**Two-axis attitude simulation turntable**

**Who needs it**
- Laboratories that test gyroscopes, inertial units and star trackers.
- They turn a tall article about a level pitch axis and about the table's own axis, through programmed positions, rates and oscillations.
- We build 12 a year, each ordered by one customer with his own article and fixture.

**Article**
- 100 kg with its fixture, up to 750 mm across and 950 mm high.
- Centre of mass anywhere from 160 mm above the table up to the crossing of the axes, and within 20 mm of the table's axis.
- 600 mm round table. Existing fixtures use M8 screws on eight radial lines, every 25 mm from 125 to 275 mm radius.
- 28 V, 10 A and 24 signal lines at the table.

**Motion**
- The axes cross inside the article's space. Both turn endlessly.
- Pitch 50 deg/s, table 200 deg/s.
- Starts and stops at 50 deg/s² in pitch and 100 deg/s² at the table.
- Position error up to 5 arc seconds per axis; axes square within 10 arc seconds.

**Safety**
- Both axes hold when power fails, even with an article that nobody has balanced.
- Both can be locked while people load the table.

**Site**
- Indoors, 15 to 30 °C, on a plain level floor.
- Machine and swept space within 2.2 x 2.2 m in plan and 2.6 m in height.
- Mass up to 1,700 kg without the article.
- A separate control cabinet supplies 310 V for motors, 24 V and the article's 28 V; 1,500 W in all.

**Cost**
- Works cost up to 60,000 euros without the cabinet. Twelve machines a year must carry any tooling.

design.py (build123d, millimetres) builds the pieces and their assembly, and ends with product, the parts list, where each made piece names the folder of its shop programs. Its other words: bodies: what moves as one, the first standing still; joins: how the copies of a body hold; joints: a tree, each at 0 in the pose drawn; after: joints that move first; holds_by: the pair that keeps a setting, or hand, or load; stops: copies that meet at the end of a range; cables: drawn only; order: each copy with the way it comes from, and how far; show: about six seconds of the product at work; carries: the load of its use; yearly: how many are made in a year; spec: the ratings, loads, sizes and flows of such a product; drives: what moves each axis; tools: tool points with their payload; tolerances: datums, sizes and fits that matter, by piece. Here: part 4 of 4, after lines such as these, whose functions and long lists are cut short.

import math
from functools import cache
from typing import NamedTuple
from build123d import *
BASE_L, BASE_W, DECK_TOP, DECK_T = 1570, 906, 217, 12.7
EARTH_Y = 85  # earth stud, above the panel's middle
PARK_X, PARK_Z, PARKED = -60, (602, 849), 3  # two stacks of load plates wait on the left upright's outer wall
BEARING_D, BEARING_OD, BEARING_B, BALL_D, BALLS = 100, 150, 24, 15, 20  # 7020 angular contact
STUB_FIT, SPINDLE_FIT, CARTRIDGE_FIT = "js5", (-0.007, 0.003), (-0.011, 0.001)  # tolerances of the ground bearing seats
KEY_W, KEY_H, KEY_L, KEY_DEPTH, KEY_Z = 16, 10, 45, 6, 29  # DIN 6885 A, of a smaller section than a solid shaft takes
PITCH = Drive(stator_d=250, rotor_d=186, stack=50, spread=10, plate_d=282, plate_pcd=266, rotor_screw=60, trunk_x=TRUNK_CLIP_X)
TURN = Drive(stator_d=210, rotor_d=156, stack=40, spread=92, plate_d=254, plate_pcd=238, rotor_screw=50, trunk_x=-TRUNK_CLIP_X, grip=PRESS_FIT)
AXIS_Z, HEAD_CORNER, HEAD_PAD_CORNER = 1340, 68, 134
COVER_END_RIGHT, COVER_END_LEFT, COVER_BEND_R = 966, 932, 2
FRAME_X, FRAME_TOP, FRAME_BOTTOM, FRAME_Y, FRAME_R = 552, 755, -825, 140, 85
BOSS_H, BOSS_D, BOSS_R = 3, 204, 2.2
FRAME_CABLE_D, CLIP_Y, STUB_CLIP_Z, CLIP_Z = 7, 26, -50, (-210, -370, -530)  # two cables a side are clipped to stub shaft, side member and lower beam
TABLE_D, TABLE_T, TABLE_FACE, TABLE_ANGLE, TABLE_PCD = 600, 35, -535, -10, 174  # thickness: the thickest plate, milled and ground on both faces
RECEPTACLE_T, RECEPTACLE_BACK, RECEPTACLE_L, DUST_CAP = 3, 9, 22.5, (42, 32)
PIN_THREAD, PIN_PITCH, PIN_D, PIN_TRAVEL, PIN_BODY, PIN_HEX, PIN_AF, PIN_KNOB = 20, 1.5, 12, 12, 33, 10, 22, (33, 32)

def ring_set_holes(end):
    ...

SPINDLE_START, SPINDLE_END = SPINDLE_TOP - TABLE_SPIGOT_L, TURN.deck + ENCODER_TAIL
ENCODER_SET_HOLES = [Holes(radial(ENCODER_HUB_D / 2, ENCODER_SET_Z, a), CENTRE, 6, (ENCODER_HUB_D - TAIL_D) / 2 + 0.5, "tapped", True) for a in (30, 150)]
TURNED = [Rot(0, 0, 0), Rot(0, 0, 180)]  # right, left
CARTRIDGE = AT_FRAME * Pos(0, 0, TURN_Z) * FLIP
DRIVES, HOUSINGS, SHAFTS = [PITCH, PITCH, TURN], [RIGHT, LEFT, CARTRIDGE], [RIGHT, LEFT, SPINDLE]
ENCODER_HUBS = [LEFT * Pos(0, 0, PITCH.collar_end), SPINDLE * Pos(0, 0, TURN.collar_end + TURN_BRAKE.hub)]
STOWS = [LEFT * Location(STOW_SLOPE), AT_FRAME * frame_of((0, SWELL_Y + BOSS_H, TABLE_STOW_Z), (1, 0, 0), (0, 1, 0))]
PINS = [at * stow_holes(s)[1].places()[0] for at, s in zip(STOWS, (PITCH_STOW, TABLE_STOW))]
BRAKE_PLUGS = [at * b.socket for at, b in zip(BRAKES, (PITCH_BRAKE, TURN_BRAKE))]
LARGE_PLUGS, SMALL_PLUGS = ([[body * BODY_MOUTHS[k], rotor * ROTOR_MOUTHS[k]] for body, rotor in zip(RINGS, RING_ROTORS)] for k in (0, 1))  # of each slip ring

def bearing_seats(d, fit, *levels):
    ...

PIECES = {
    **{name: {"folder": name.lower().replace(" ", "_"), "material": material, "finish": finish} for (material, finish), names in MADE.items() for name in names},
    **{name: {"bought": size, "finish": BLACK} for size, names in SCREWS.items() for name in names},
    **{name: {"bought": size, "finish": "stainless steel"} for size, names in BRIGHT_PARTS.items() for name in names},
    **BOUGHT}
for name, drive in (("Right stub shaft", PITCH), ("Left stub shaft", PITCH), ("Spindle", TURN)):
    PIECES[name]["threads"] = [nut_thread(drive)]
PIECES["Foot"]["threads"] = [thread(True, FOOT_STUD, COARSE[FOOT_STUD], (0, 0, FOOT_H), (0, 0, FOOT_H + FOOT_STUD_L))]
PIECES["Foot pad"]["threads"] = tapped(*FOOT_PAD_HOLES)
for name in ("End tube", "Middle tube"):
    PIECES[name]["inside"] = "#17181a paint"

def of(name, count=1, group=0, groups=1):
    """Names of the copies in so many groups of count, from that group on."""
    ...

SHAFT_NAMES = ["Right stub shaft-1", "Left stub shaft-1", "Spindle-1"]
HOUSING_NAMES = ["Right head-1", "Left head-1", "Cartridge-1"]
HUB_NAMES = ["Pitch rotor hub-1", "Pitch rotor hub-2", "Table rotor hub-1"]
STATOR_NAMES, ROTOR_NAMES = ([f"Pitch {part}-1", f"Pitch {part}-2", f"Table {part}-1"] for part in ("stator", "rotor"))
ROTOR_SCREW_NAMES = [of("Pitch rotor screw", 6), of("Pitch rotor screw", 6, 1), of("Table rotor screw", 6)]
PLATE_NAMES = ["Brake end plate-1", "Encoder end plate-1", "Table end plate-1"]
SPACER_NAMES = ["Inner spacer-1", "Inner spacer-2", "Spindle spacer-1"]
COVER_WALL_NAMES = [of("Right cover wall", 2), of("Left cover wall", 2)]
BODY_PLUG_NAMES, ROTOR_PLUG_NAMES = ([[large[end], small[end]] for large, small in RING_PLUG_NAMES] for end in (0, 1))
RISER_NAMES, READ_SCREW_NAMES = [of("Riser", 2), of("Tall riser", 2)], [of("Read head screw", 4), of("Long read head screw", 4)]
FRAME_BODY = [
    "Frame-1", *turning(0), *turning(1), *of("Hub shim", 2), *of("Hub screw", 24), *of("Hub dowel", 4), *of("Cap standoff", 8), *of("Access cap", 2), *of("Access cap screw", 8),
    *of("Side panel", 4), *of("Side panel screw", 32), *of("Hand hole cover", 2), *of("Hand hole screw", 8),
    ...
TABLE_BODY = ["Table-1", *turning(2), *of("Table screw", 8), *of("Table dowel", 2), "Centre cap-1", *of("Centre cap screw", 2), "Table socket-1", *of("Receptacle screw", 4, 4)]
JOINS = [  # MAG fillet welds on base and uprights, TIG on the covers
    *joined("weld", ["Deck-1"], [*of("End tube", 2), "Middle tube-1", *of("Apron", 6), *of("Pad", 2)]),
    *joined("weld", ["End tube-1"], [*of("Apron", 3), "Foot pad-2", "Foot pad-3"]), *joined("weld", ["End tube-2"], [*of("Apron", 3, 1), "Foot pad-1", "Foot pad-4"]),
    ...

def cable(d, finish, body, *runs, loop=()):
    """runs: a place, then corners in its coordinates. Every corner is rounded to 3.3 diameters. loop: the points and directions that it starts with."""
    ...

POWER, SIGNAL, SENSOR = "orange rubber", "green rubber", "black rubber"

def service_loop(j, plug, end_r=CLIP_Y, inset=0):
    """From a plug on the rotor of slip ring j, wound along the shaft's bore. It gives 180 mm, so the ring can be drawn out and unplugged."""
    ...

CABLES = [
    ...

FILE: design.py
    *[cable(FRAME_CABLE_D, finish, "table", (CARTRIDGE, (x, 0, SPINDLE_START + RECEPTACLE_BACK)), loop=service_loop(2, plug, abs(x))) for plug, finish, x in ((0, SIGNAL, 6), (1, POWER, -6))]]


# ---------------------------------------------------------------- order of assembly
def toward(at, x=0, y=0, z=1):
    return (at * Pos(x, y, z)).position - at.position


def put(copies, way=None, travel=200):
    return {"put": [copies] if isinstance(copies, str) else copies, **({"from": [round(v, 4) for v in way], "travel": travel} if way else {})}


def steps(way, travel, *lots):
    return [put(copies, way, travel) for copies in lots]


def put_by(copies, *moves):
    return {"put": copies, "path": [[round(v, 3) for v in move] for move in moves]}


ABOVE, BELOW, REAR, FRONT = Vector(0, 0, 1), Vector(0, 0, -1), Vector(0, 1, 0), Vector(0, -1, 0)
OUT = [toward(at) for at in HOUSINGS]


def bearing(k):
    return [f"Bearing outer ring-{k + 1}", f"Bearing inner ring-{k + 1}"]


def motor_steps(j):
    return [put_by(of("Key", 1, j), toward(SHAFTS[j], KEY_H, 0, 0), OUT[j] * 300),
            *steps(OUT[j], 300, HUB_NAMES[j], [STATOR_NAMES[j], ROTOR_NAMES[j]], of("Locknut", 1, j), of("Locknut screw", 3, j), ROTOR_SCREW_NAMES[j],
                   PLATE_NAMES[j], of("End plate screw", 8, j), of("Stator screw", 4, j))]


def brake_steps(j, name, key):
    return [put(key, toward(SHAFTS[j], 1, 0, 0)), *steps(OUT[j], 200, [f"{name} body-1", f"{name} disc-1"], of(f"{name} screw", 6))]


def encoder_steps(j):
    k = j - 1
    return [put(of("Encoder hub", 1, k), OUT[j]), *[put(name, toward(ENCODER_HUBS[k] * h.places()[0])) for name, h in zip(of("Encoder set screw", 2, k), ENCODER_SET_HOLES)],
            *steps(OUT[j], 200, of("Encoder scale", 1, k), of("Scale screw", 6, k), RISER_NAMES[k], of("Read head", 2, k), READ_SCREW_NAMES[k],
                   of("Board standoff", 4, k), of("Junction board", 1, k), of("Board screw", 4, k), of("Clip standoff", 1, k), of("Trunk clip", 1, k), of("Clip screw", 1, 20 + k))]


def slip_ring_steps(j):
    """The cables' loops hang out of the shaft and are plugged to the rotor before it goes in."""
    return [put(f"@slip ring {j + 1}", OUT[j], 300),
            *[put(name, toward(SHAFTS[j] * h.places()[0])) for name, h in zip(of("Slip ring set screw", 2, j), ring_set_holes(0))],
            *steps(OUT[j], 200, of("Long standoff", 2, j - 1) if j else of("Short standoff", 2), of("Torque arm", 1, j), of("Slip ring screw", 2, j))]


def plug_steps(j):
    brake = [] if j == 1 else [put(of("Brake plug", 1, j // 2), toward(BRAKE_PLUGS[j // 2]), 60)]
    return [put(of("Plug", 1, j), OUT[j]), *brake, *[put(name, toward(at[j][0]), 60) for name, at in zip(BODY_PLUG_NAMES[j], (LARGE_PLUGS, SMALL_PLUGS))]]


def stow_group(k, name):
    return {"group": name, "steps": [put(("Pitch stow bracket-1", "Table stow bracket-1")[k]), put(of("Stow pin body", 1, k) + of("Stow pin", 1, k), toward(PINS[k]), 100)]}


def head_steps(j):
    fittings = steps(toward(STOWS[0]), 120, "Gland-2", "@pitch stow", of("Stow bracket screw", 4)) if j else [
        *steps(-OUT[j], 120, "Gland-1", "Home bracket-1", of("Home bracket screw", 2)), *steps(ABOVE, 400, "Home switch-1", of("Home switch screw", 2))]
    ends = encoder_steps(j) if j else [*brake_steps(j, "Brake", "Key-4"), put("Circlip-1", OUT[j])]
    return [put(HOUSING_NAMES[j]), *fittings,
            *steps(OUT[j], 300, bearing(2 * j), [SPACER_NAMES[j], *of("Outer spacer", 1, j)], bearing(2 * j + 1), of("Clamp ring", 1, j), of("Clamp ring screw", 6, j)),
            *steps(-OUT[j], 400, SHAFT_NAMES[j], of("Hub dowel", 2, j), of("Hub shim", 1, j)), *motor_steps(j), *ends]


def harness_steps(j):
    """The frame's cables of one side are laid and clipped; their loops wait, plugs on, behind the access opening."""
    clips, screws = of("Frame clip", 10, j), of("Clip screw", 10, j)
    return [*steps(OUT[j], 150, clips[:6], screws[:6], of("Side panel", 2, j), of("Side panel screw", 16, j)),
            *steps(BELOW, 250, clips[6:8], screws[6:8], of("Hand hole cover", 1, j), of("Hand hole screw", 4, j))]


def hub_steps(j):
    earth = [] if j else ["Earth terminal-3", "Earth lock washer-3", "Frame earth screw-1"]
    return [put(f"@head {j + 1}", OUT[j], 150), *steps(-OUT[j], 200, of("Hub screw", 12, j), *earth, of("Clip standoff", 2, 1 + j), of("Frame clip", 10, j)[8:], of("Clip screw", 10, j)[8:]),
            *slip_ring_steps(j), *steps(-OUT[j], 200, of("Cap standoff", 4, j), of("Access cap", 1, j), of("Access cap screw", 4, j))]


def upright_steps(j):
    return [put(of("Sole", 1, j)), *steps(ABOVE, 750, of("Inner wall", 1, j), of("End wall", 2, j), of("Outer wall", 1, j), of("Column top", 1, j)),
            *[put(of("Rib", 2, 2 * j + k), toward(TURNED[j] * TURNED[k], 0, 1, 0), 350) for k in (0, 1)]]


def panel_steps(j):
    receptacles = [f"Receptacle-{j + 1}", ("Supply receptacle-1", "Signal receptacle-1")[j]]
    return [put(of("Connector panel", 1, j)), *steps(OUT[j], 60, receptacles, of("Receptacle screw", 8, j), of("Dust cap", 2, j))]


def earth_steps(j):
    """Inside the column, through the panel's window."""
    inside = -OUT[j] * 30, BELOW * EARTH_Y, OUT[j] * 120
    return [put(of("Earth screw", 1, j), OUT[j], 60), *[put_by(of(name, 1, j), *inside) for name in ("Earth terminal", "Earth lock washer", "Earth nut")]]


def weight_steps(k):
    return steps((FRONT, REAR)[k], 200, of("Counterweight dowel", 6, k), of("Counterweight", 3, k), of("Counterweight screw", 18, k), of("Large trim weight", 4, k) + of("Bright trim weight", 1, k),
                 of("Small trim weight", 4, k) + of("Small trim weight", 1, 8 + k), of("Long trim screw", 4, k) + of("Short trim screw", 1, k) + of("Bright trim screw", 1, k))


def head_screw_steps(j):
    screws = of("Head screw", 8, j)
    return [put_by(lot, ABOVE * 50, toward(TURNED[j], *way) * 80) for lot, way in ((screws[:3], (0, -1, 0)), (screws[3:6], (0, 1, 0)), (screws[6:], (1, 0, 0)))]


ORDER = [
    {"group": "base", "steps": [put("Deck-1"), *steps(BELOW, 200, of("Apron", 6), [*of("End tube", 2), "Middle tube-1"], of("Foot pad", 4)), put(of("Pad", 2), ABOVE)]},
    *[{"group": f"foot {k + 1}", "steps": [put(of("Foot", 1, k)), put(of("Foot nut", 1, k), ABOVE, 60)]} for k in range(4)],
    *[{"group": f"upright {j + 1}", "steps": upright_steps(j)} for j in (0, 1)],
    *[{"group": f"panel {j + 1}", "steps": panel_steps(j)} for j in (0, 1)],
    *[{"group": f"cover {j + 1}", "steps": [put(of("Cover flange", 1, j)), *steps(OUT[j], 250, *COVER_WALL_NAMES[j], of("Cover end", 1, j))]} for j in (0, 1)],
    {"group": "spindle cover", "steps": [put("Spindle cover-1"), *[put(of("Spindle cover side", 1, j), OUT[j], 50) for j in (0, 1)]]},
    stow_group(0, "pitch stow"), stow_group(1, "table stow"),
    *[{"group": f"slip ring {j + 1}", "steps": [put(of("Slip ring rotor", 1, j) + of("Slip ring body", 1, j)), put(ROTOR_PLUG_NAMES[j], -OUT[j], 60)]} for j in range(3)],
    *[{"group": f"head {j + 1}", "steps": head_steps(j)} for j in (0, 1)],
    {"group": "spindle", "steps": [put("Spindle-1"), put(of("Table dowel", 2), ABOVE)]},
    {"group": "cartridge", "steps": [
        put("Cartridge-1"), *steps(ABOVE, 400, of("Cartridge dowel", 2), "Cartridge shim-1", bearing(4), "Labyrinth cap-1", of("Labyrinth cap screw", 6), "@spindle",
                                   "Table socket-1", of("Receptacle screw", 4, 4)),
        *steps(BELOW, 400, "Spindle spacer-1", bearing(5), "Clamp ring-3", of("Clamp ring screw", 6, 2)), *motor_steps(2), *brake_steps(2, "Table brake", "Short key-1"),
        *encoder_steps(2), *slip_ring_steps(2)]},
    {"group": "gimbal", "steps": [
        put("Frame-1"), *steps(BELOW, 400, "@cartridge", of("Cartridge screw", 8)),
        *steps(OUT[0], 100, "Home flag-1", of("Flag screw", 2)), *steps(REAR, 150, "Gland-3", "@table stow", of("Stow bracket screw", 2, 2)),
        *steps(OUT[1], 100, of("Stow block", 2), of("Stow block screw", 4)),
        *harness_steps(0), *harness_steps(1), put(of("Cable bush", 3), BELOW), *plug_steps(2),
        *steps(BELOW, 400, of("Cover standoff", 4), "@spindle cover", of("Spindle cover screw", 4)), *hub_steps(0), *hub_steps(1)]},
    put("@base"), put([f"@foot {k + 1}" for k in range(4)], BELOW, 60),
    *steps(ABOVE, 1000, of("Upright dowel", 4), ["@upright 1", "@upright 2"], of("Upright screw", 16), of("Shim", 2)),
    *[step for j in (0, 1) for step in (*earth_steps(j), *steps(OUT[j], 100, f"@panel {j + 1}", of("Panel screw", 4, j)))],
    put("@gimbal", ABOVE, 800), *head_screw_steps(0), *head_screw_steps(1), *plug_steps(0), *plug_steps(1),
    put_by(["Table-1"], ABOVE * 60, FRONT * 800), *steps(ABOVE, 200, of("Table screw", 8), "Centre cap-1", of("Centre cap screw", 2)), *weight_steps(0), *weight_steps(1),
    *[step for j in (0, 1) for step in steps(OUT[j], 250, f"@cover {j + 1}", of("Cover screw", 8, j))],
    *[step for k in range(PARKED) for step in steps(OUT[1], 100, of("Load plate", 2, k), of("Load plate screw", 4, k))]]

CROSSING = [0, 0, AXIS_Z]
product = {
    "name": "Two-axis attitude simulation turntable",
    "yearly": 12,
    "pieces": PIECES,
    "bodies": {"base": ["Deck-1"], "frame": FRAME_BODY, "table": TABLE_BODY, "pitch stow pin": ["Stow pin-1"], "table stow pin": ["Stow pin-2"]},
    "joins": JOINS,
    "tolerances": {**{name: bearing_seats(PITCH.journal_d, STUB_FIT, -BEARING_B / 2) for name in ("Right stub shaft", "Left stub shaft")},
                   "Spindle": bearing_seats(TURN.journal_d, SPINDLE_FIT, -BEARING_B / 2),
                   "Cartridge": bearing_seats(TURN.seat_d, CARTRIDGE_FIT, -BEARING_B / 2, TURN.shoulder + BEARING_B / 2)},
    "joints": [
        {"name": "pitch", "type": "hinge", "on": "base", "moves": "frame", "at": CROSSING, "axis": [1, 0, 0]},
        {"name": "table", "type": "hinge", "on": "frame", "moves": "table", "at": CROSSING, "axis": [0, 0, 1]},
        {"name": "pitch stow", "type": "slide", "on": "base", "moves": "pitch stow pin", "at": PINS[0].position, "axis": [1, 0, 0], "range": [0, PIN_TRAVEL], "holds_by": ["Stow pin body-1", "Stow pin-1"]},
        {"name": "table stow", "type": "slide", "on": "frame", "moves": "table stow pin", "at": PINS[1].position, "axis": [0, 0, 1], "range": [0, PIN_TRAVEL], "after": {"table": -TABLE_ANGLE},
         "holds_by": ["Stow pin body-2", "Stow pin-2"]}],
    "stops": [{"joint": joint, "at": PIN_TRAVEL, "between": [f"Stow pin-{k}", f"Stow pin body-{k}"]} for k, joint in ((1, "pitch stow"), (2, "table stow"))],
    # Pitch: 290 kg m2 at most, with 100 kg on the table and all load plates, so 255 N m for 50 deg/s2; the brake holds 600.
    # Table: 8 kg m2, so 14 N m for 100 deg/s2, 20 N m for a load 20 mm off centre and 2 N m of drag; the brake holds 60.
    "drives": [
        {"joint": "pitch", "by": ["Pitch stator-1", "Pitch rotor-1"], "rated": 140, "peak": 400, "speed": 50, "brake": True},
        {"joint": "table", "by": ["Table stator-1", "Table rotor-1"], "rated": 40, "peak": 105, "speed": 200, "brake": True}],
    # The payload is article and fixture together. Each pair of load plates on the top beam cancels 13 kg m below the pitch axis, and trim weights come off for the 12 kg m between:
    # 100 kg with their centre at the crossing take no plates, 400 above the table two, 270 above it four, and 140 above it all six.
    "tools": [{"on": "Table-1", "at": CROSSING, "payload_kg": 100}],
    "carries": [{"on": ["Table-1"], "newtons": 1000}],
    # Every rail comes from the cabinet (220 V mains; left out), which has its fuse and an earth-leakage breaker.
    # Receptacles X1 (key N) and X2 (key A) are on the right, X3 (key N) and X4 (key B) on the left: only key N carries 310 V.
    #   310 V, 4 A, 12 A peak, servo drive 1: X1 -> 8 mm cable (4 x 0.75 mm2 and the thermistor's pair) -> right pitch motor
    #   310 V, 4 A, 12 A peak, servo drive 2, slaved to 1: X3 -> 8 mm cable -> left pitch motor
    #   310 V, 3.3 A, 9 A peak, servo drive 3: X1 -> right slip ring -> 7 mm cable in the frame (thin-walled ETFE cores, as all there) -> table motor and its thermistor
    #   24 V, 3.3 A, brake output of drive 1: X2 -> 5 mm cable -> pitch brake
    #   24 V, 1.3 A, brake output of drive 3: X2 -> right slip ring -> a pair in the supply cable -> 4 mm lead from that cable's plug -> table brake
    #   28 V, 10 A, the article's supply and earth (3 x 1.5 mm2): X2 -> right slip ring -> table slip ring -> the two 13 A contacts of the socket in the table, whose shell earths the table
    #   24 V, 0.3 A, feedback supply: X4 -> 6 mm trunk -> pitch junction board; X4 -> left slip ring (12 rings) -> 6 mm trunk -> table junction board
    #   5 V, 0.5 A, made on each junction board: 4 mm cables -> its two read heads, whose BiSS pairs return in the trunk to drives 1 and 3; the scales are passive
    #   24 V inputs of the controller: home switch (X2), pitch stow switch (X4), table stow switch (table junction board); a pin that is in blocks the drives
    #   Once the pitch pin is drawn, the controller first tilts the frame 10 degrees to either side of upright, and drops the brake if the imbalance asks over 15 N m there
    #   The article's 24 signal lines: X4 -> left slip ring -> table slip ring -> socket in the table
    #   The stop button and the door of the fence round the swept space lie in the cabinet's two-channel loop: the drives brake, their torque is cut, and both brakes drop.
    #   The door stays locked until both axes stand still.
    #   Protective earth: X1 and X3 -> 3 mm wire -> a stud on bare metal in each column; right slip ring -> 3 mm wire -> right stub shaft and frame
    "cables": CABLES,
    "order": ORDER,
    "show": [{"move": {"pitch": -30, "table": 45}, "seconds": 1.8}, {"move": {"pitch": 180, "table": 540}, "seconds": 5.4}, {"move": {"pitch": 360, "table": 1080}, "seconds": 4.8}],
    "spec": {"grams": 1300000,
             "size": [COVER_END_RIGHT + COVER_END_LEFT, BASE_W, AXIS_Z + FRAME_TOP + BOSS_H], "volts": 310, "watts": 1500}}
